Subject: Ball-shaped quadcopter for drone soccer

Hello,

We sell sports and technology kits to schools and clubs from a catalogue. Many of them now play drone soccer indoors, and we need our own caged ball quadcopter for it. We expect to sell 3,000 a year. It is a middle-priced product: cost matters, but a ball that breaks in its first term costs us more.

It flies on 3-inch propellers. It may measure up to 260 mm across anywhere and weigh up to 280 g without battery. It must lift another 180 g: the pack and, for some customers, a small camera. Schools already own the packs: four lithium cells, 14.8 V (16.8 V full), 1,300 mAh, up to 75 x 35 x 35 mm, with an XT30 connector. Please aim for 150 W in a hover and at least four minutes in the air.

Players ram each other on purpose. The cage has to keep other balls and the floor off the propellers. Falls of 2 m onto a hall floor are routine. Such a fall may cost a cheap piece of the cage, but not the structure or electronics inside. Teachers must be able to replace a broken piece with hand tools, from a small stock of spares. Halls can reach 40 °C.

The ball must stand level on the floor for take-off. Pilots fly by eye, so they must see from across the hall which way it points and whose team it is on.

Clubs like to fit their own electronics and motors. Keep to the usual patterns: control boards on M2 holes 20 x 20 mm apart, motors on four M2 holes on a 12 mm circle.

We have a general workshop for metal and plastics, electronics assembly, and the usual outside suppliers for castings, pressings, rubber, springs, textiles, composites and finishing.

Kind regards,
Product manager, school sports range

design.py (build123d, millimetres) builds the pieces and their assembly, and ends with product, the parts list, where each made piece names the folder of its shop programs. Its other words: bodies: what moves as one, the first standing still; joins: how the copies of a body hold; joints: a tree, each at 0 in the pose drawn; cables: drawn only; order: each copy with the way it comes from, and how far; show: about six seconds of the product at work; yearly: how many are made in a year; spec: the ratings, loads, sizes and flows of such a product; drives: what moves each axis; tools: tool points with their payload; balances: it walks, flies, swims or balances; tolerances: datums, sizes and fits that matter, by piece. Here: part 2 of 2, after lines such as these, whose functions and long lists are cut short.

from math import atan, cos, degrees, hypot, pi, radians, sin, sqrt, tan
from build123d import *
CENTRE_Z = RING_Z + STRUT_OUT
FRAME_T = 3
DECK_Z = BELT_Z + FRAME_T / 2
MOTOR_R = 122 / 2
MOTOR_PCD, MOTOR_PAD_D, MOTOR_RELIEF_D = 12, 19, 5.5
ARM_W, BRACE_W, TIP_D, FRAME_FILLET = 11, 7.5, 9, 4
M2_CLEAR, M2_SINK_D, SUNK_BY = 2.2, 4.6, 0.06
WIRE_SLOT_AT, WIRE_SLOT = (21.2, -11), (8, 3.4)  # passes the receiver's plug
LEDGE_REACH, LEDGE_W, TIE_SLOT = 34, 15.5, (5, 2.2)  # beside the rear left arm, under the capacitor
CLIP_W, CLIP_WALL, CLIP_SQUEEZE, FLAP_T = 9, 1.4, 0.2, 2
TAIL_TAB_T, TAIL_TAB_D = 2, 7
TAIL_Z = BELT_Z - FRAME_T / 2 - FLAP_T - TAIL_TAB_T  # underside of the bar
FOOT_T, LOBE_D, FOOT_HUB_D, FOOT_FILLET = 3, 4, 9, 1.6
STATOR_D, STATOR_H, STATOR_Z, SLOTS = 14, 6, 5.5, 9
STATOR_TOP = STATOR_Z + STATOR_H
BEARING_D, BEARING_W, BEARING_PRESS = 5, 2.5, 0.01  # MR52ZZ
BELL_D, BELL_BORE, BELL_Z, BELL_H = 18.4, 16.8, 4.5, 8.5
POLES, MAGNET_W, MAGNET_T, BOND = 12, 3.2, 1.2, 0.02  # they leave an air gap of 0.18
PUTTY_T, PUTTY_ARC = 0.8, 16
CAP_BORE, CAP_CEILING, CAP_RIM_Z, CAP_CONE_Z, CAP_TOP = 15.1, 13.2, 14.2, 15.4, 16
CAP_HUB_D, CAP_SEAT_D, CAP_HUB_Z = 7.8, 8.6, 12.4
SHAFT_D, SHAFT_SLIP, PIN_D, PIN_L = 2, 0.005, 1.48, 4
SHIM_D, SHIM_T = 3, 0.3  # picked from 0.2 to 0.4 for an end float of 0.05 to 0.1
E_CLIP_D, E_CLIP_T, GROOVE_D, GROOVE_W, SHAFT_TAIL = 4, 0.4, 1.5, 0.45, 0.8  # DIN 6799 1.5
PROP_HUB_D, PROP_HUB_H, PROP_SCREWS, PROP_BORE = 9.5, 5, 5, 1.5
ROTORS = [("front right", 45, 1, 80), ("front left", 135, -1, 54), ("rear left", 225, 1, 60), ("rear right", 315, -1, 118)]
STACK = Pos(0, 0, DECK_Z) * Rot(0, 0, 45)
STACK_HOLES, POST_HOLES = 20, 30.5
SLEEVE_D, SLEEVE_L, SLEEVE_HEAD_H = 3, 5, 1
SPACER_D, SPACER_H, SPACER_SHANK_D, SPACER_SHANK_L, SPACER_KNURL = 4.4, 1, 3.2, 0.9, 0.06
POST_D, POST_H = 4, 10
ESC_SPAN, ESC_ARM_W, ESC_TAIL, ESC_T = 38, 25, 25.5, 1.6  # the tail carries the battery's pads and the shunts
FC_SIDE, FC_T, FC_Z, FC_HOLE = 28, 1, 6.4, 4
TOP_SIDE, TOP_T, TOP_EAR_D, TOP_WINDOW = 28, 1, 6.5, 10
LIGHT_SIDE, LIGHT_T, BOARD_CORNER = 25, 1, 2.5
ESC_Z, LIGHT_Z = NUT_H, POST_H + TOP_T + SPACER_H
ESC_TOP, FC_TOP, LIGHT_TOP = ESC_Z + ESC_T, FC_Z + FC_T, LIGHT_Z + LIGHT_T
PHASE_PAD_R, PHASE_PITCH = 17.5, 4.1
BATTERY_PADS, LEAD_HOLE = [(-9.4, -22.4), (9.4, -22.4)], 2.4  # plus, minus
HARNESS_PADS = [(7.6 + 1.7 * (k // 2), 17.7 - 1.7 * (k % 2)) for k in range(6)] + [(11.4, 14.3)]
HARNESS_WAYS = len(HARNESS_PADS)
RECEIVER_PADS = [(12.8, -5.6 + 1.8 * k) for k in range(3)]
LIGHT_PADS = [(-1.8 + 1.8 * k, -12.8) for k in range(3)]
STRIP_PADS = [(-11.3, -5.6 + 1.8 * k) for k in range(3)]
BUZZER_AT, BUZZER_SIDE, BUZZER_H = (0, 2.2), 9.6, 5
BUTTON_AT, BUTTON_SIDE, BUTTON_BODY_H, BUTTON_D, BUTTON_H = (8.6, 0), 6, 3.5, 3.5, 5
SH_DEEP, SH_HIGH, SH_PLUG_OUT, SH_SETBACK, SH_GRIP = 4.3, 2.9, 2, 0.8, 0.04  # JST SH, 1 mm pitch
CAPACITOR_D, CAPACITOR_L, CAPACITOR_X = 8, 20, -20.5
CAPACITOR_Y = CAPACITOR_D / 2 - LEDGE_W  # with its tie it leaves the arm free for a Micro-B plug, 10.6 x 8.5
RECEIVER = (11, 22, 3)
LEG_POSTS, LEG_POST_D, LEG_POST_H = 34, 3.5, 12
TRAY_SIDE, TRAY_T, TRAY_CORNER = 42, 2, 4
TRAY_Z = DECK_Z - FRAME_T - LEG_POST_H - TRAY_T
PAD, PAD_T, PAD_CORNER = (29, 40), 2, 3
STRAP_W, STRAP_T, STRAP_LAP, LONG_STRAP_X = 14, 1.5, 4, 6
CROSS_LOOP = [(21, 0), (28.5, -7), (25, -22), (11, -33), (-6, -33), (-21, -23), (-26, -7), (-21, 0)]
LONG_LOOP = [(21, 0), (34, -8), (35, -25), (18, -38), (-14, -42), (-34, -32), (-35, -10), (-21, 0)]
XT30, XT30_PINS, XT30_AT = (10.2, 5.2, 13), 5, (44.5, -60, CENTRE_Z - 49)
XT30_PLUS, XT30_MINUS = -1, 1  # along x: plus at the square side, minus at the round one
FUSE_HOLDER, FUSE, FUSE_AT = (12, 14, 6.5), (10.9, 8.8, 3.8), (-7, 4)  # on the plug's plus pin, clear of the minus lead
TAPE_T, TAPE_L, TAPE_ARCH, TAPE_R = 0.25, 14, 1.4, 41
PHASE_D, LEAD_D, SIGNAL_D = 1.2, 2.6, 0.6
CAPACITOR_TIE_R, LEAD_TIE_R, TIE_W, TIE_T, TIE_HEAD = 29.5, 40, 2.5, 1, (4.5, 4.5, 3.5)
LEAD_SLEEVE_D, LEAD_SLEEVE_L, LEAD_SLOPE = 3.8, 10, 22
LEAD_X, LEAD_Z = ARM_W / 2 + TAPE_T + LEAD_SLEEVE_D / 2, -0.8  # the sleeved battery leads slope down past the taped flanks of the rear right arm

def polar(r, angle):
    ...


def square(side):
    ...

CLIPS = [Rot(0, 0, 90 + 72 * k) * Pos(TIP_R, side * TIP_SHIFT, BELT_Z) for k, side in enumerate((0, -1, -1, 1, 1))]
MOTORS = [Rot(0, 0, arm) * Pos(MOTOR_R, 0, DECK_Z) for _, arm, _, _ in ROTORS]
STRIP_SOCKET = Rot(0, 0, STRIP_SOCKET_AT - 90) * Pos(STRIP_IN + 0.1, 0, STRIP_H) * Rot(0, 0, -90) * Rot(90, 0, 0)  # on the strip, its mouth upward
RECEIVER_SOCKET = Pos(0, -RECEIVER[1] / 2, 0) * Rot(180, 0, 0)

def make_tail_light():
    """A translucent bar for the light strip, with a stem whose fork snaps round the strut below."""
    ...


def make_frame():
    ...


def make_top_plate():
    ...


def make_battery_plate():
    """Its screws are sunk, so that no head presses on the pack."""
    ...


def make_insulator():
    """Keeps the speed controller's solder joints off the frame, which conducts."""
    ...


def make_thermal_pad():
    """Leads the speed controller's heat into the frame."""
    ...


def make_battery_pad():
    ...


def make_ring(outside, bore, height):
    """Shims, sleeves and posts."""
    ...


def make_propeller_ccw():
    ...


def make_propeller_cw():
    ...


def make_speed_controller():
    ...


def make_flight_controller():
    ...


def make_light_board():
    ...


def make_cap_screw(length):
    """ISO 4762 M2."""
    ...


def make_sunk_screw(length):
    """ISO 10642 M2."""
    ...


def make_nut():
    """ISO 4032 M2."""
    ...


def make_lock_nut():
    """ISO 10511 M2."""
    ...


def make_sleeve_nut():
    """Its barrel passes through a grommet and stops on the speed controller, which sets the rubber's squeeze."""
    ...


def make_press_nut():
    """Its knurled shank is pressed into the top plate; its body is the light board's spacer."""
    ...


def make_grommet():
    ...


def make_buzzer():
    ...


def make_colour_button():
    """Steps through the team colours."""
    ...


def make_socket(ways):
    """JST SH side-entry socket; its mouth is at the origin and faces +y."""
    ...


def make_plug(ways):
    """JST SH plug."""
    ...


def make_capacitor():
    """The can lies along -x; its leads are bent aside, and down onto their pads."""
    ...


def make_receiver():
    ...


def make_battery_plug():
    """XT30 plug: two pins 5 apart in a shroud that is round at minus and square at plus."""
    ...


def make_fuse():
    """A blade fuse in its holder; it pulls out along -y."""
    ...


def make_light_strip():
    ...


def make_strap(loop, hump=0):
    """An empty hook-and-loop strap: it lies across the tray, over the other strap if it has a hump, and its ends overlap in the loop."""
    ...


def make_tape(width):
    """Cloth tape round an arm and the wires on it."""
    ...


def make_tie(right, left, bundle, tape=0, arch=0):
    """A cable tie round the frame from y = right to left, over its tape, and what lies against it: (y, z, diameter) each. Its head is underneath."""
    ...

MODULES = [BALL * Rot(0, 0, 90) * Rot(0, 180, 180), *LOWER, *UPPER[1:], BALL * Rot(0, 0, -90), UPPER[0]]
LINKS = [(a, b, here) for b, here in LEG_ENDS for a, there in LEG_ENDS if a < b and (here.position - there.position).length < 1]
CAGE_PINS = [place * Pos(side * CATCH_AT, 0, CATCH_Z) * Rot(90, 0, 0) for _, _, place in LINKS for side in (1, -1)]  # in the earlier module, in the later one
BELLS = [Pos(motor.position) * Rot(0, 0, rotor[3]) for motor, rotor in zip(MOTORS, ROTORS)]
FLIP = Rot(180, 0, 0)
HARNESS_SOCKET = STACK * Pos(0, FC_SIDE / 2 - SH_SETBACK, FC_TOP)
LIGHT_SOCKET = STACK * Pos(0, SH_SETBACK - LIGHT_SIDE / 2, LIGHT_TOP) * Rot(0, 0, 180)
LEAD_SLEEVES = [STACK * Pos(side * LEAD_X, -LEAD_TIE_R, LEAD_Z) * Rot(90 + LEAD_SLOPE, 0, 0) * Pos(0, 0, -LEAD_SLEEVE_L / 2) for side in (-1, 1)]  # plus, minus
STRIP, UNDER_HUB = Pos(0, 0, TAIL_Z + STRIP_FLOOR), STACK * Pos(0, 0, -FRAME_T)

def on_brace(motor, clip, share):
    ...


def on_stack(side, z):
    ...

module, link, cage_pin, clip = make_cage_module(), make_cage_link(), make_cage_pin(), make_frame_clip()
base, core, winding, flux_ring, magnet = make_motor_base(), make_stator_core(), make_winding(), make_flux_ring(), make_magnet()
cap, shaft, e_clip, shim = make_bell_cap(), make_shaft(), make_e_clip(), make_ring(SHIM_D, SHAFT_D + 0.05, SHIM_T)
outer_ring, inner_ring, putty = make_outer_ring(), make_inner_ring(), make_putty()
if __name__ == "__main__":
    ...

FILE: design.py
    ccw, cw = make_propeller_ccw(), make_propeller_cw()
    screw = {length: make_cap_screw(length) for length in (3, 6, 8, 10, 12)}
    sunk_screw, tray_screw, nut, grommet = make_sunk_screw(8), make_sunk_screw(6), make_lock_nut(), make_grommet()
    stud_nut, sleeve_nut, press_nut = make_nut(), make_sleeve_nut(), make_press_nut()
    post, leg_post = make_ring(POST_D, 2, POST_H), make_ring(LEG_POST_D, 2, LEG_POST_H)
    arm_tape, brace_tape, lead_sleeve = make_tape(ARM_W), make_tape(BRACE_W), make_ring(LEAD_SLEEVE_D, LEAD_D, LEAD_SLEEVE_L)
    flap = FRAME_T / 2 + FLAP_T
    assembly = Compound(children=[
        *[place * module for place in MODULES[:-1]],  # Blue module
        MODULES[-1] * module,  # White module-1
        *[place * link for _, _, place in LINKS],  # Cage link
        *[place * cage_pin for place in CAGE_PINS],  # Cage pin
        *[place * clip for place in CLIPS],  # Frame clip
        *[CLIPS[k] * Pos(0, 0, -flap) * FLIP * screw[10] for k in (0, 1, 4)],  # Clip screw
        *[CLIPS[k] * Pos(0, 0, -flap - TAIL_TAB_T) * FLIP * screw[12] for k in (2, 3)],  # Tail screw
        *[place * Pos(0, 0, flap) * nut for place in CLIPS],  # Clip nut
        Pos(0, 0, TAIL_Z) * make_tail_light(),  # Tail light-1
        STRIP * make_light_strip(),  # Light strip-1
        STRIP * STRIP_SOCKET * make_plug(3),  # Strip plug-1
        Pos(0, 0, DECK_Z) * make_frame(),  # Frame-1
        *[place * base for place in MOTORS],  # Motor base
        *[place * core for place in MOTORS],  # Stator core
        *[place * winding for place in MOTORS],  # Stator winding
        *[place * Pos(0, 0, z) * outer_ring for place in MOTORS for z in (0, STATOR_TOP - BEARING_W)],  # Bearing outer ring
        *[place * Pos(0, 0, z) * inner_ring for place in MOTORS for z in (0, STATOR_TOP - BEARING_W)],  # Bearing inner ring
        *[place * Pos(*polar(MOTOR_PCD / 2, 45 + 90 * k), -FRAME_T) * FLIP * screw[6] for place in MOTORS for k in range(4)],  # Motor screw
        *[place * cap for place in BELLS],  # Bell cap
        *[place * Pos(0, 0, BELL_Z) * flux_ring for place in BELLS],  # Flux ring
        *[place * Rot(0, 0, 360 / POLES * k) * Pos(0, 0, STATOR_Z) * magnet for place in BELLS for k in range(POLES)],  # Magnet
        *[place * Rot(0, 0, -PUTTY_ARC / 2) * Pos(0, 0, STATOR_Z) * putty for place in BELLS],  # Balancing putty
        *[place * shaft for place in BELLS],  # Motor shaft
        *[place * Pos(0, 0, -SHIM_T) * shim for place in BELLS],  # Shim
        *[place * Pos(0, 0, -SHIM_T - E_CLIP_T) * e_clip for place in BELLS],  # E-clip
        *[place * Pos(0, 0, CAP_TOP) * ccw for place in BELLS[0::2]],  # Propeller CCW
        *[place * Pos(0, 0, CAP_TOP) * cw for place in BELLS[1::2]],  # Propeller CW
        *[place * Pos(0, side * PROP_SCREWS / 2, CAP_TOP + PROP_HUB_H) * screw[8] for place in BELLS for side in (-1, 1)],  # Propeller screw
        STACK * make_insulator(),  # Insulator-1
        STACK * make_thermal_pad(),  # Thermal pad-1
        *[place * FLIP * screw[10] for place in on_stack(STACK_HOLES, -FRAME_T)],  # Stack screw
        *[place * stud_nut for place in on_stack(STACK_HOLES, 0)],  # Stud nut
        STACK * Pos(0, 0, ESC_Z) * make_speed_controller(),  # Speed controller-1
        STACK * Pos(CAPACITOR_X, CAPACITOR_Y, CAPACITOR_D / 2) * make_capacitor(),  # Capacitor-1
        *[place * grommet for place in on_stack(STACK_HOLES, ESC_TOP)],  # Grommet
        *[place * sleeve_nut for place in on_stack(STACK_HOLES, ESC_TOP)],  # Stack nut
        STACK * Pos(0, 0, FC_Z) * make_flight_controller(),  # Flight controller-1
        HARNESS_SOCKET * make_socket(HARNESS_WAYS),  # Harness socket-1
        HARNESS_SOCKET * make_plug(HARNESS_WAYS),  # Harness plug-1
        *[place * post for place in on_stack(POST_HOLES, 0)],  # Top post
        *[place * FLIP * screw[6] for place in on_stack(POST_HOLES, -FRAME_T)],  # Post screw
        STACK * Pos(0, 0, POST_H) * make_top_plate(),  # Top plate-1
        *[place * screw[6] for place in on_stack(POST_HOLES, POST_H + TOP_T)],  # Plate screw
        *[place * press_nut for place in on_stack(STACK_HOLES, POST_H + TOP_T)],  # Light spacer
        STACK * Pos(0, 0, LIGHT_Z) * make_light_board(),  # Light board-1
        STACK * Pos(*BUZZER_AT, LIGHT_TOP) * make_buzzer(),  # Buzzer-1
        STACK * Pos(*BUTTON_AT, LIGHT_TOP) * make_colour_button(),  # Colour button-1
        LIGHT_SOCKET * make_socket(4),  # Light socket-1
        LIGHT_SOCKET * make_plug(4),  # Light plug-1
        *[place * screw[3] for place in on_stack(STACK_HOLES, LIGHT_TOP)],  # Light screw
        UNDER_HUB * make_receiver(),  # Receiver-1
        UNDER_HUB * RECEIVER_SOCKET * make_plug(3),  # Receiver plug-1
        *[Pos(x, y, TRAY_Z + TRAY_T) * leg_post for x, y in square(LEG_POSTS)],  # Battery post
        *[Pos(x, y, DECK_Z - SUNK_BY) * sunk_screw for x, y in square(LEG_POSTS)],  # Sunk screw
        Pos(0, 0, TRAY_Z + TRAY_T) * FLIP * make_battery_plate(),  # Battery plate-1
        *[Pos(x, y, TRAY_Z + SUNK_BY) * FLIP * tray_screw for x, y in square(LEG_POSTS)],  # Tray screw
        Pos(0, 0, TRAY_Z - PAD_T) * make_battery_pad(),  # Battery pad-1
        Pos(0, 0, TRAY_Z + TRAY_T) * make_strap(CROSS_LOOP),  # Cross strap-1
        Pos(LONG_STRAP_X, 0, TRAY_Z + TRAY_T) * Rot(0, 0, 90) * make_strap(LONG_LOOP, STRAP_T),  # Long strap-1
        *[place * Pos(TAPE_R - MOTOR_R, 0, 0) * arm_tape for place in MOTORS],  # Arm tape
        *[on_brace(*brace, share) * brace_tape for *brace, share in ((1, 0, 0.42), (3, 3, 0.51))],  # Brace tape
        MOTORS[2] * Pos(CAPACITOR_TIE_R - MOTOR_R, 0, 0) * make_tie(ARM_W / 2 + TIE_SLOT[1], LEDGE_W, [(-CAPACITOR_Y, CAPACITOR_D / 2, CAPACITOR_D)]),  # Capacitor tie-1
        *[place * lead_sleeve for place in LEAD_SLEEVES],  # Lead sleeve
        MOTORS[3] * Pos(LEAD_TIE_R - MOTOR_R, 0, 0) * make_tie(-ARM_W / 2, ARM_W / 2, [(side * LEAD_X, LEAD_Z + z, LEAD_SLEEVE_D) for side in (-1, 1) for z in (-0.7, 0.7)], TAPE_T, TAPE_ARCH),  # Lead tie-1
        Pos(XT30_AT) * make_battery_plug(),  # Battery plug-1
        Pos(XT30_AT) * Pos(*FUSE_AT, 0) * make_fuse(),  # Fuse-1
    ])


def made(folder, material, finish, **more):
    return {"folder": folder, "material": material, "finish": finish, **more}


def bought(name, material, finish, grams, **more):
    return {"bought": name, "material": material, "finish": finish, "grams": grams, **more}


def tapped(*spans):
    return [{"male": False, "d": 2, "pitch": 0.4, "from": list(a), "to": list(b)} for a, b in spans]


BLUE, RED, CARBON, MILKY = "#2f7fec plastic", "#a3122b anodised aluminium", "#26272a anodised aluminium", "#dcdde2 plastic"
PLATE, LAMINATE = "aluminium 7075-T6", "carbon fibre CFRP"
STATOR, BEARING = "wound stator 1406, 9 slots, 3600 rpm/V, 16.8 V 20 A", "ball bearing MR52ZZ 2x5x2.5"
PIECES = {
    "Blue module": made("cage_module", "PC", BLUE),
    "White module": made("cage_module", "PC", "#f6f4f6 plastic"),
    "Cage link": made("cage_link", "PA6-GF30", BLUE),
    "Frame clip": made("frame_clip", "TPU", MILKY),
    "Tail light": made("tail_light", "TPU", MILKY),
    "Frame": made("frame", LAMINATE, "#26272a plastic"),
    "Top plate": made("top_plate", PLATE, CARBON),
    "Battery plate": made("battery_plate", LAMINATE, "#26272a plastic"),
    "Battery pad": made("battery_pad", "rubber CR", "black rubber"),
    "Insulator": made("insulator", "PET", "black plastic"),
    "Thermal pad": made("thermal_pad", "silicone", "dark grey rubber"),
    "Motor base": made("motor_base", "aluminium 7075-T6", RED, threads=tapped(*[((*polar(MOTOR_PCD / 2, 45 + 90 * k), 0), (*polar(MOTOR_PCD / 2, 45 + 90 * k), FOOT_T)) for k in range(4)])),
    "Bell cap": made("bell_cap", "aluminium 7075-T6", RED, threads=tapped(*[((0, s * PROP_SCREWS / 2, CAP_TOP), (0, s * PROP_SCREWS / 2, CAP_HUB_Z)) for s in (-1, 1)])),
    "Flux ring": made("flux_ring", "mild steel S235", "blackened steel"),
    "Motor shaft": made("motor_shaft", "stainless steel 420", "stainless steel"),
    "Propeller CCW": made("propeller_ccw", "PC", "#a9a7a4 plastic"),
    "Propeller CW": made("propeller_cw", "PC", "#a9a7a4 plastic"),
    "Speed controller": made("speed_controller", "FR4", "black plastic"),
    "Flight controller": made("flight_controller", "FR4", "black plastic"),
    "Light board": made("light_board", "FR4", "black plastic"),
    "Stator core": bought(STATOR, "electrical steel M270-35A", "dark grey steel", 3),
    "Stator winding": bought(STATOR, "copper", "copper", 2),
    "Magnet": bought("arc magnet N52SH, 6 x 3.2 x 1.2, ground to 0.02", "neodymium", "nickel", 0.17),
    "Balancing putty": bought("two-part epoxy balancing putty", "resin", "#3a62a8 plastic", 0.002),
    "Bearing outer ring": bought(BEARING, "bearing steel 100Cr6", "steel", 0.14),
    "Bearing inner ring": bought(BEARING, "bearing steel 100Cr6", "steel", 0.06),
    "Shim": bought("shim washer 2x3x0.3", "brass C260", "brass", 0.01),
    "E-clip": {"bought": "DIN6799 1.5"},
    "Cage pin": bought("coiled spring pin ISO 8751 2x6, light duty", "stainless spring steel 301", "stainless steel", 0.06),
    # the screws without a lock nut have a nylon locking patch (liquid locker cracks polycarbonate)
    **{name: {"bought": f"ISO4762 M2x{length}", "finish": "blackened steel"} for name, length in
       (("Light screw", 3), ("Plate screw", 6), ("Motor screw", 6), ("Post screw", 6), ("Propeller screw", 8), ("Clip screw", 10), ("Tail screw", 12), ("Stack screw", 10))},
    "Sunk screw": {"bought": "ISO10642 M2x8", "finish": "blackened steel"},
    "Tray screw": {"bought": "ISO10642 M2x6", "finish": "blackened steel"},
    "Clip nut": {"bought": "ISO10511 M2"},
    "Stud nut": {"bought": "ISO4032 M2"},
    "Stack nut": bought("sleeve nut M2, barrel 3 x 5, flat socket head", "stainless steel 303", "stainless steel", 0.28, threads=tapped(((0, 0, 0), (0, 0, SLEEVE_L - 0.5)))),
    "Top post": bought("round standoff M2x10, tapped through", "aluminium 6061-T6", "#e8792b anodised aluminium", 0.27, threads=tapped(((0, 0, 0), (0, 0, POST_H)))),
    "Battery post": bought("round standoff M2x12, tapped through", "aluminium 6061-T6", "aluminium", 0.23, threads=tapped(((0, 0, 0), (0, 0, LEG_POST_H)))),
    "Light spacer": bought("knurled press nut M2 for a 3.2 hole", "stainless steel 303", "blackened steel", 0.13, threads=tapped(((0, 0, -SPACER_SHANK_L), (0, 0, SPACER_H)))),
    "Grommet": bought("damping grommet, bore 3, for a 4 mm hole", "silicone", "#5b3fb0 rubber", 0.08),  # 5.5 high, drawn as its sleeve nut squeezes it
    "Capacitor": bought("electrolytic capacitor 470uF 35V low ESR, 8x20", "aluminium", "black plastic", 1.6),
    "Buzzer": bought("active SMD buzzer 9650, 5 V 30 mA", "PPS-GF40", "#38383a plastic", 0.7),
    "Colour button": bought("SMD push button 6 x 6 x 5", "PA6", "black plastic", 0.3),
    "Harness socket": bought("JST SH socket SM07B-SRSS-TB", "PA6", "#f1ecdc plastic", 0.15),
    "Harness plug": bought("JST SH plug SHR-07V-S-B", "PA6", "white plastic", 0.08),
    "Light socket": bought("JST SH socket SM04B-SRSS-TB", "PA6", "#f1ecdc plastic", 0.11),
    "Light plug": bought("JST SH plug SHR-04V-S-B", "PA6", "white plastic", 0.06),
    "Strip plug": bought("JST SH plug SHR-03V-S-B", "PA6", "white plastic", 0.05),
    "Receiver plug": bought("JST SH plug SHR-03V-S-B", "PA6", "white plastic", 0.05),
    "Receiver": bought("2.4 GHz S.Bus receiver in shrink sleeve with a JST SH socket, 4 to 6 V 0.15 W", "FR4", "#b0202c plastic", 1.5),
    "Light strip": bought("addressable LED strip, 12 x SK6812 3535, with a JST SH socket, 5 V 2 W", "polyimide", "white plastic", 1.2),
    "Battery plug": bought("XT30 plug, 30 A, 40 A peak", "PA6", "#e9b43c plastic", 1.2),
    "Fuse": bought("mini blade fuse 30 A 32 V, in a holder with solder tails", "PA6", "#4fa35a plastic", 3),
    "Cross strap": bought("hook-and-loop battery strap 14 x 200", "fabric", "black fabric", 3.5, inside="#9db34e fabric"),
    "Long strap": bought("hook-and-loop battery strap 14 x 260", "fabric", "black fabric", 4.5),
    "Capacitor tie": bought("cable tie 2.5 x 100", "PA6", "black plastic", 0.2),
    "Lead tie": bought("cable tie 2.5 x 100", "PA6", "black plastic", 0.2),
    "Lead sleeve": bought("silicone sleeve 2.6 x 3.8, 10 long", "silicone", "black rubber", 0.07),
    "Arm tape": bought("cloth harness tape, 14 wide", "fabric", "black fabric", 0.1),
    "Brace tape": bought("cloth harness tape, 14 wide", "fabric", "black fabric", 0.1),
}


def copies(name, count, first=1):
    return [f"{name}-{k}" for k in range(first, first + count)]


def share(name, count, k):
    """The copies that belong to motor k."""
    return copies(name, count, k * count + 1)


def put(what, way, travel):
    return {"put": [what] if isinstance(what, str) else what, "from": [round(c, 4) for c in way], "travel": travel}


def toward(place, *way):
    """A direction of that place, in the product's frame."""
    return list((place * Pos(*way)).position - place.position)


MODULE_NAMES = copies("Blue module", 11) + ["White module-1"]
PROPELLERS = ["Propeller CCW-1", "Propeller CW-1", "Propeller CCW-2", "Propeller CW-2"]
CLIP_SCREWS = ["Clip screw-1", "Clip screw-2", "Tail screw-1", "Tail screw-2", "Clip screw-3"]
CLIP_MODULES = MODULE_NAMES[1:6]
ABOVE, BELOW = (0, 0, 1), (0, 0, -1)

BODIES = {"airframe": ["Frame-1"]}
JOINS = [[f"Cage pin-{2 * n - 1 + k}", held, "press"] for n, (*pair, _) in enumerate(LINKS, 1) for k, m in enumerate(pair) for held in (f"Cage link-{n}", MODULE_NAMES[m])]
JOINS += [[nut, "Top plate-1", "press"] for nut in copies("Light spacer", 4)]
JOINS += [["Tail light-1", CLIP_MODULES[2], "snap"]]
JOINS += [[clip, module, "clamp"] for clip, module in zip(copies("Frame clip", 5), CLIP_MODULES)]
JOINS += [["Capacitor-1", "Speed controller-1", "solder"], ["Harness socket-1", "Flight controller-1", "solder"],
          ["Light socket-1", "Light board-1", "solder"], ["Buzzer-1", "Light board-1", "solder"],
          ["Colour button-1", "Light board-1", "solder"], ["Fuse-1", "Battery plug-1", "solder"],
          ["Capacitor tie-1", "Frame-1", "tie"], *[["Lead tie-1", held, "tie"] for held in ("Arm tape-4", *copies("Lead sleeve", 2))]]
# the plugs hold by their own friction locks, and are pulled by hand
JOINS += [["Harness plug-1", "Harness socket-1", "press"], ["Light plug-1", "Light socket-1", "press"],
          ["Strip plug-1", "Light strip-1", "press"], ["Receiver plug-1", "Receiver-1", "press"]]
# the straps are threaded over the plate and close on themselves by hook and loop
JOINS += [["Cross strap-1", "Battery plate-1", "tie"], ["Long strap-1", "Battery plate-1", "tie"]]
# these and the tapes are self-adhesive; the receiver sits on double-sided tape
JOINS += [["Light strip-1", "Tail light-1", "glue"], ["Receiver-1", "Frame-1", "glue"], ["Battery pad-1", "Battery plate-1", "glue"], ["Insulator-1", "Frame-1", "glue"]]
# the thermal pad needs no join: the speed controller squeezes it onto the frame, and the film round it keeps it in place
JOINS += [[tape, "Frame-1", "glue"] for tape in copies("Arm tape", 4) + copies("Brace tape", 2)]
ORDER = []
for k, (name, _, _, _) in enumerate(ROTORS):
    base, core, winding, cap, ring, putty, shaft, shim, e_clip = (f"{piece}-{k + 1}" for piece in
        ("Motor base", "Stator core", "Stator winding", "Bell cap", "Flux ring", "Balancing putty", "Motor shaft", "Shim", "E-clip"))
    magnets, outer, inner = share("Magnet", POLES, k), share("Bearing outer ring", 2, k), share("Bearing inner ring", 2, k)
    BODIES[f"{name} rotor"] = [cap, ring, putty, shaft, shim, e_clip, *magnets, *inner, PROPELLERS[k], *share("Propeller screw", 2, k)]
    JOINS += [[core, base, "glue"], [cap, ring, "press"], [putty, ring, "glue"], [shaft, cap, "press"], [e_clip, shaft, "snap"],
              *[[magnet, seat, "glue"] for magnet in magnets for seat in (ring, cap)], *[[race, base, "press"] for race in outer]]
    ORDER += [{"group": f"{name} bell", "steps": [{"put": [ring]}, put(cap, ABOVE, 6), put(magnets, BELOW, 10), put(shaft, BELOW, 14), put(putty, BELOW, 4)]},
              {"group": f"{name} motor", "steps": [
                  {"put": [base]}, put([outer[0], inner[0]], BELOW, 5), put([outer[1], inner[1]], ABOVE, 5), put([core, winding], ABOVE, 12),
                  put(f"@{name} bell", ABOVE, 18), put(shim, BELOW, 4), put(e_clip, toward(BELLS[k], -1, 0, 0), 12)]}]


def pin_steps(m, later):
    """The pins of the links that this module brings with it, or of those that it is set on."""
    pins = [2 * n + later for n, link in enumerate(LINKS) if link[later] == m]
    return [put(f"Cage pin-{k + 1}", toward(CAGE_PINS[k], 0, 0, 1), 10) for k in pins]


def module_steps(m):
    """On the bench a module is given a link for each later neighbour. It then comes in along its axis, seats on the links that stand out of the earlier ones, and is pinned from outside."""
    name, way = MODULE_NAMES[m], toward(MODULES[m], 0, 0, 1)
    links = [put(f"Cage link-{n}", toward(place, 0, 0, -1), 8) for n, (earlier, _, place) in enumerate(LINKS, 1) if earlier == m]
    bench = [{"group": f"module {m + 1}", "steps": [{"put": [name]}, *links, *pin_steps(m, 0)]}] if links else []
    return [*bench, put(f"@module {m + 1}" if links else name, way, 40), *pin_steps(m, 1)]


ORDER += [{"group": "core", "steps": [
    {"put": ["Frame-1"]}, put(copies("Stack screw", 4), BELOW, 14), put(copies("Stud nut", 4), ABOVE, 12),  # four studs, which locate both controllers
    put([f"@{ROTORS[0][0]} motor"], ABOVE, 10), put([f"@{ROTORS[1][0]} motor"], ABOVE, 10), put([f"@{ROTORS[2][0]} motor"], ABOVE, 10), put([f"@{ROTORS[3][0]} motor"], ABOVE, 10),
    put(copies("Motor screw", 16), BELOW, 10),
    put(copies("Battery post", 4), BELOW, 10), put(copies("Sunk screw", 4), ABOVE, 12),
    put(copies("Top post", 4), ABOVE, 10), put(copies("Post screw", 4), BELOW, 10),
    put("Insulator-1", ABOVE, 15), put("Thermal pad-1", ABOVE, 15), put("@speed controller", ABOVE, 15), put("@flight controller", ABOVE, 15), put(copies("Stack nut", 4), ABOVE, 10),
    put("Harness plug-1", toward(HARNESS_SOCKET, 0, 1, 0), 8),
    put("@top plate", ABOVE, 10), put(copies("Plate screw", 4), ABOVE, 10),
    put("@light board", ABOVE, 10), put(copies("Light screw", 4), ABOVE, 8), put("Light plug-1", toward(LIGHT_SOCKET, 0, 1, 0), 8),
    put("Receiver-1", BELOW, 15), put("Receiver plug-1", toward(UNDER_HUB * RECEIVER_SOCKET, 0, 1, 0), 5),
    {"put": copies("Arm tape", 4) + copies("Brace tape", 2), "in_place": "wound"},
    put("Battery plate-1", BELOW, 10), put(copies("Tray screw", 4), BELOW, 10), put("Battery pad-1", BELOW, 10),
    {"put": ["Cross strap-1"], "in_place": "threaded"}, {"put": ["Long strap-1"], "in_place": "threaded"},
    put("@battery plug", BELOW, 20),  # it hangs on the leads that are soldered to it and its fuse
    {"put": copies("Lead sleeve", 2), "in_place": "threaded"}, {"put": ["Capacitor tie-1", "Lead tie-1"], "in_place": "wound"},
    put(PROPELLERS, ABOVE, 12), put(copies("Propeller screw", 8), ABOVE, 12)]}]
ORDER[-1:-1] = [
    {"group": "speed controller", "steps": [{"put": ["Speed controller-1"]}, put("Capacitor-1", ABOVE, 10)]},
    {"group": "flight controller", "steps": [{"put": ["Flight controller-1"]}, put("Harness socket-1", ABOVE, 8), put(copies("Grommet", 4), ABOVE, 8)]},
    {"group": "top plate", "steps": [{"put": ["Top plate-1"]}, put(copies("Light spacer", 4), ABOVE, 5)]},
    {"group": "light board", "steps": [{"put": ["Light board-1"]}, put(["Buzzer-1", "Colour button-1", "Light socket-1"], ABOVE, 8)]},
    {"group": "battery plug", "steps": [{"put": ["Battery plug-1"]}, put("Fuse-1", ABOVE, 8)]},
    {"group": "tail light", "steps": [{"put": ["Tail light-1"]}, put("Light strip-1", ABOVE, 10)]}]
ORDER += [*[step for m in range(6) for step in module_steps(m)],
          put("@tail light", ABOVE, 70), put("@core", ABOVE, 100),
          *[put(clip, toward(place, 1, 0, 0), 25) for clip, place in zip(copies("Frame clip", 5), CLIPS)],
          put(copies("Clip nut", 5), ABOVE, 10), put(CLIP_SCREWS, BELOW, 14), put("Strip plug-1", ABOVE, 8),
          *[step for m in range(6, 12) for step in module_steps(m)]]


def wire(d, colour, points, place=STACK):
    """points: (x, y, z, heading) in that place's frame."""
    return {"d": d, "finish": f"{colour} rubber",
            "through": [["airframe", list((place * Pos(x, y, z)).position), toward(place, *Vector(heading).normalized())] for x, y, z, heading in points]}


EAST, NORTH, SOUTH = (1, 0, 0), (0, 1, 0), (0, -1, 0)
PLUG = Pos(XT30_AT)

# VBAT: four-cell pack (bought separately), 14.8 V, 16.8 V full, 10 A in a hover: XT30 plug, two 16 AWG leads to the speed controller, a 0.25 milliohm shunt, capacitor behind it.
# The shunt's amplifier reports the pack's current, 25 mV an ampere. The flight controller holds it to 30 A, and to 40 A for three seconds, which lifts 12 N;
# so a rotor has its peak while it speeds up against the others, not all four at once. A 30 A blade fuse at the plug guards the rail; the buzzer warns of a low pack.
# Motors: each has a channel of the speed controller (processor, gate driver, six 30 V transistors, 20 A) and three 24 AWG phase wires. No brake, encoder or fan.
# A channel whose back voltage stops, as with a jammed propeller, switches off.
# Harness, seven wires: VBAT through a 2 A fuse, ground, four throttle signals and the current, between the speed controller and the flight controller.
# 5 V, 1.5 A: step-down converter on the flight controller; feeds the light board (5 V, ground, buzzer), and this the strip (5 V, data, ground).
# 4.7 V, 0.15 A: from the 5 V or from USB, each through a diode; feeds the receiver (supply, ground, S.Bus) and the flight controller's regulator. A TVS array guards the USB socket.
# 3.3 V, 0.15 A: one regulator on each controller, for processors, current amplifier, inertial chip and barometer.
# Stop: the arming switch of the transmitter, or a lost signal, takes the throttle signals away; pulling the XT30 plug cuts everything.
CABLES = [wire(PHASE_D, "black", [(PHASE_PAD_R, s * PHASE_PITCH, ESC_TOP + 0.6, EAST), (edge + 2, s * 3, ESC_TOP + 0.5, (1, -0.2 * s, -0.2)), (TAPE_R - TAPE_L / 2, s * 1.3, 0.7, EAST), (48, s * 1.3, 0.7, EAST),
                                  (MOTOR_R - 9.5, s * 1.3, 1.2, (1, 0, 0.3)), (MOTOR_R - 5.3, s * 1.3, STATOR_Z - 1.6, (1, 0, 1.2))], Pos(0, 0, DECK_Z) * Rot(0, 0, arm))
          for (_, arm, _, _), edge in zip(ROTORS, (*[ESC_SPAN / 2 + 1] * 3, ESC_TAIL - 1)) for s in (-1, 0, 1)]
for (x, y), sleeve, colour, pin in zip(BATTERY_PADS, LEAD_SLEEVES, ("red", "black"), (XT30_PLUS, XT30_MINUS)):
    side = x / abs(x)
    lead = wire(LEAD_D, colour, [(x, y, ESC_TOP + LEAD_D / 2, (-0.15 * side, -1, 0.1)), (x - 0.6 * side, -ESC_TAIL - 0.5, ESC_TOP + LEAD_D / 2, (-0.18 * side, -1, -0.12))])
    lead["through"] += wire(LEAD_D, colour, [(0, 0, 0, ABOVE), (0, 0, LEAD_SLEEVE_L, ABOVE)], sleeve)["through"]
    lead["through"] += wire(LEAD_D, colour, [(side * LEAD_X, -53, -8, (-0.1, -1, -0.9))])["through"]
    if pin == XT30_PLUS:  # ends on the fuse's holder
        last = [(FUSE_AT[0], FUSE_AT[1] + 4, FUSE_HOLDER[2], BELOW)]
    else:
        last = [(pin * XT30_PINS / 2 - 2, 6, 14, (0.3, -0.9, -1)), (pin * XT30_PINS / 2, 0, 0, BELOW)]
    lead["through"] += wire(LEAD_D, colour, last, PLUG)["through"]
    CABLES.append(lead)
CABLES += [wire(SIGNAL_D, colour, [(3 - k, FC_SIDE / 2 - SH_SETBACK + SH_PLUG_OUT, FC_TOP + 1.5, NORTH),
                                   ((3 - k + x) / 2, 18 + 0.65 * k, FC_TOP + rise, (1, 0.1, -0.3)), (x, y, ESC_TOP, BELOW)])
           for k, ((x, y), rise, colour) in enumerate(zip(HARNESS_PADS, (0, 1.3, 0.4, 1.5, 0.6, 1.7, 2.6), ("red", "black", "white", "blue", "yellow", "grey", "green")))]
for k, colour in enumerate(("black", "white", "red")):
    across = k - 1
    x, y = RECEIVER_PADS[k]
    slot_x, slot_y = WIRE_SLOT_AT[0], WIRE_SLOT_AT[1] + across
    CABLES.append(wire(SIGNAL_D, colour, [(x, y, FC_TOP + 0.3, EAST), (slot_x - 2, slot_y + 3, FC_TOP - 0.5, (1, -1, -0.6)), (slot_x, slot_y, 1, BELOW), (slot_x, slot_y, -FRAME_T - 1, BELOW),
                                          (14, -14 + across, -8.6, (-1, -0.6, 0)), (4, -18.5 + across, -7, (-1, 0, 0.2)), (across, -RECEIVER[1] / 2 - SH_PLUG_OUT, -FRAME_T - 1.5, NORTH)]))
    x, y = LIGHT_PADS[k]
    CABLES.append(wire(SIGNAL_D, colour, [(x, y, FC_TOP + 0.3, SOUTH), ((x + (-1.5, -0.5, 1.5)[k]) / 2, -17.5, POST_H + 1, ABOVE), ((-1.5, -0.5, 1.5)[k], SH_SETBACK - LIGHT_SIDE / 2 - SH_PLUG_OUT, LIGHT_TOP + 1.5, NORTH)]))
    x, y = STRIP_PADS[k]
    fan, side = 0.62 * across, -3.2 - 0.62 * across
    lead = wire(SIGNAL_D, colour, [(x, y, LIGHT_TOP + 0.3, (-1, -0.5, 0)), (-14.3 - fan, -8.5, LIGHT_TOP, (0, -1, -0.2)), (*polar(18.2 + fan, 225), POST_H + TOP_T + 0.9, (1, -1, -0.1)),
                                   (-6 - fan, -19, 9.5, (0.5, -1, -0.7)), (side - 1.5, -27, 5.6, (0, -1, -0.5)), (side, TAPE_L / 2 - TAPE_R, 0.7, SOUTH), (side, -47.5, 0.7, SOUTH),
                                   (-10.6 - fan, -MOTOR_R, 1, SOUTH), (-7.2 - 1.4 * fan, -68.5, 0.7, (0.9, -1, 0)), (-1.4 * fan - 0.8, -75, 0.7, SOUTH), (-fan - 0.9, -87, 0.7, SOUTH)])
    lead["through"] += wire(SIGNAL_D, colour, [(-12, SH_PLUG_OUT + 2, 5 + fan, (1, 0.3, -0.5)), (across - 3.2, SH_PLUG_OUT + 3.4 + fan, 1.7, (1, 0, -0.1)), (across, SH_PLUG_OUT, 1.5, SOUTH)], STRIP * STRIP_SOCKET)["through"]
    CABLES.append(lead)
ANTENNA = wire(1.1, "black", [(0, RECEIVER[1] / 2, -FRAME_T - RECEIVER[2] / 2, NORTH), (7, 24, -FRAME_T - 1.5, (0.5, 1, 0)), (9, 48, -0.5, (0.1, 1, 0.2)), (13, 59, 0.9, (1, 1, 0))])
ANTENNA["through"] += wire(1.1, "black", [(-TAPE_L / 2 - 1, 0, 0.7, EAST), (TAPE_L / 2, 0, 0.7, EAST), (TAPE_L / 2 + 6, 2, 0.7, (1, 0.7, 0)), (TAPE_L / 2 + 25, 15, 0.7, (1, 0.7, 0))],
                           on_brace(1, 0, 0.42))["through"]  # its tip stands off the brace, which would shield it

product = {
    "name": "Caged ball quadcopter",
    "yearly": 3000,
    "pieces": PIECES,
    "bodies": BODIES,
    "joins": JOINS,
    "joints": [{"name": name, "type": "hinge", "on": "airframe", "moves": f"{name} rotor", "at": list(motor.position), "axis": [0, 0, hand]} for (name, _, hand, _), motor in zip(ROTORS, MOTORS)],
    # 2.65 mN m an ampere in the winding: 12 A rated, 20 A peak. The propeller takes 5 A at 18,000 rpm in a hover, and the peak at 35,000 rpm.
    # The pack's current is the winding's times the duty: all four at their rated torque, 27,000 rpm, draw 29 A.
    "drives": [{"joint": name, "by": [f"Stator core-{k + 1}", share("Magnet", POLES, k)[0]], "rated": 0.03, "peak": 0.05, "speed": 35000 * 6, "brake": False} for k, (name, _, _, _) in enumerate(ROTORS)],
    "tools": [{"on": "Battery pad-1", "at": [0, 0, TRAY_Z - PAD_T - 17], "payload_kg": 0.18}],  # the heaviest pack, and an optional camera
    "balances": True,
    "cables": [*CABLES, ANTENNA],
    "order": ORDER,
    "tolerances": {"Bell cap": {"features": [{"at": [0, 0, (CAP_HUB_Z + CAP_TOP) / 2], "d": SHAFT_D, "size": "H6"}]}},
    "show": [{"move": {"front right": 720, "rear left": 720}, "seconds": 1.2}, {"move": {"front left": 720, "rear right": 720}, "seconds": 1.2},
             {"light": True, "seconds": 0.4}, {"move": {name: 5040 for name, _, _, _ in ROTORS}, "seconds": 3.5, "steady": True}],
    "spec": {"grams": 280, "size": [None, None, 2 * CENTRE_Z], "volts": 16.8, "watts": 150, "mates": [["Frame-1", "holes 20"], ["Frame-1", "PCD 12"]]},
}
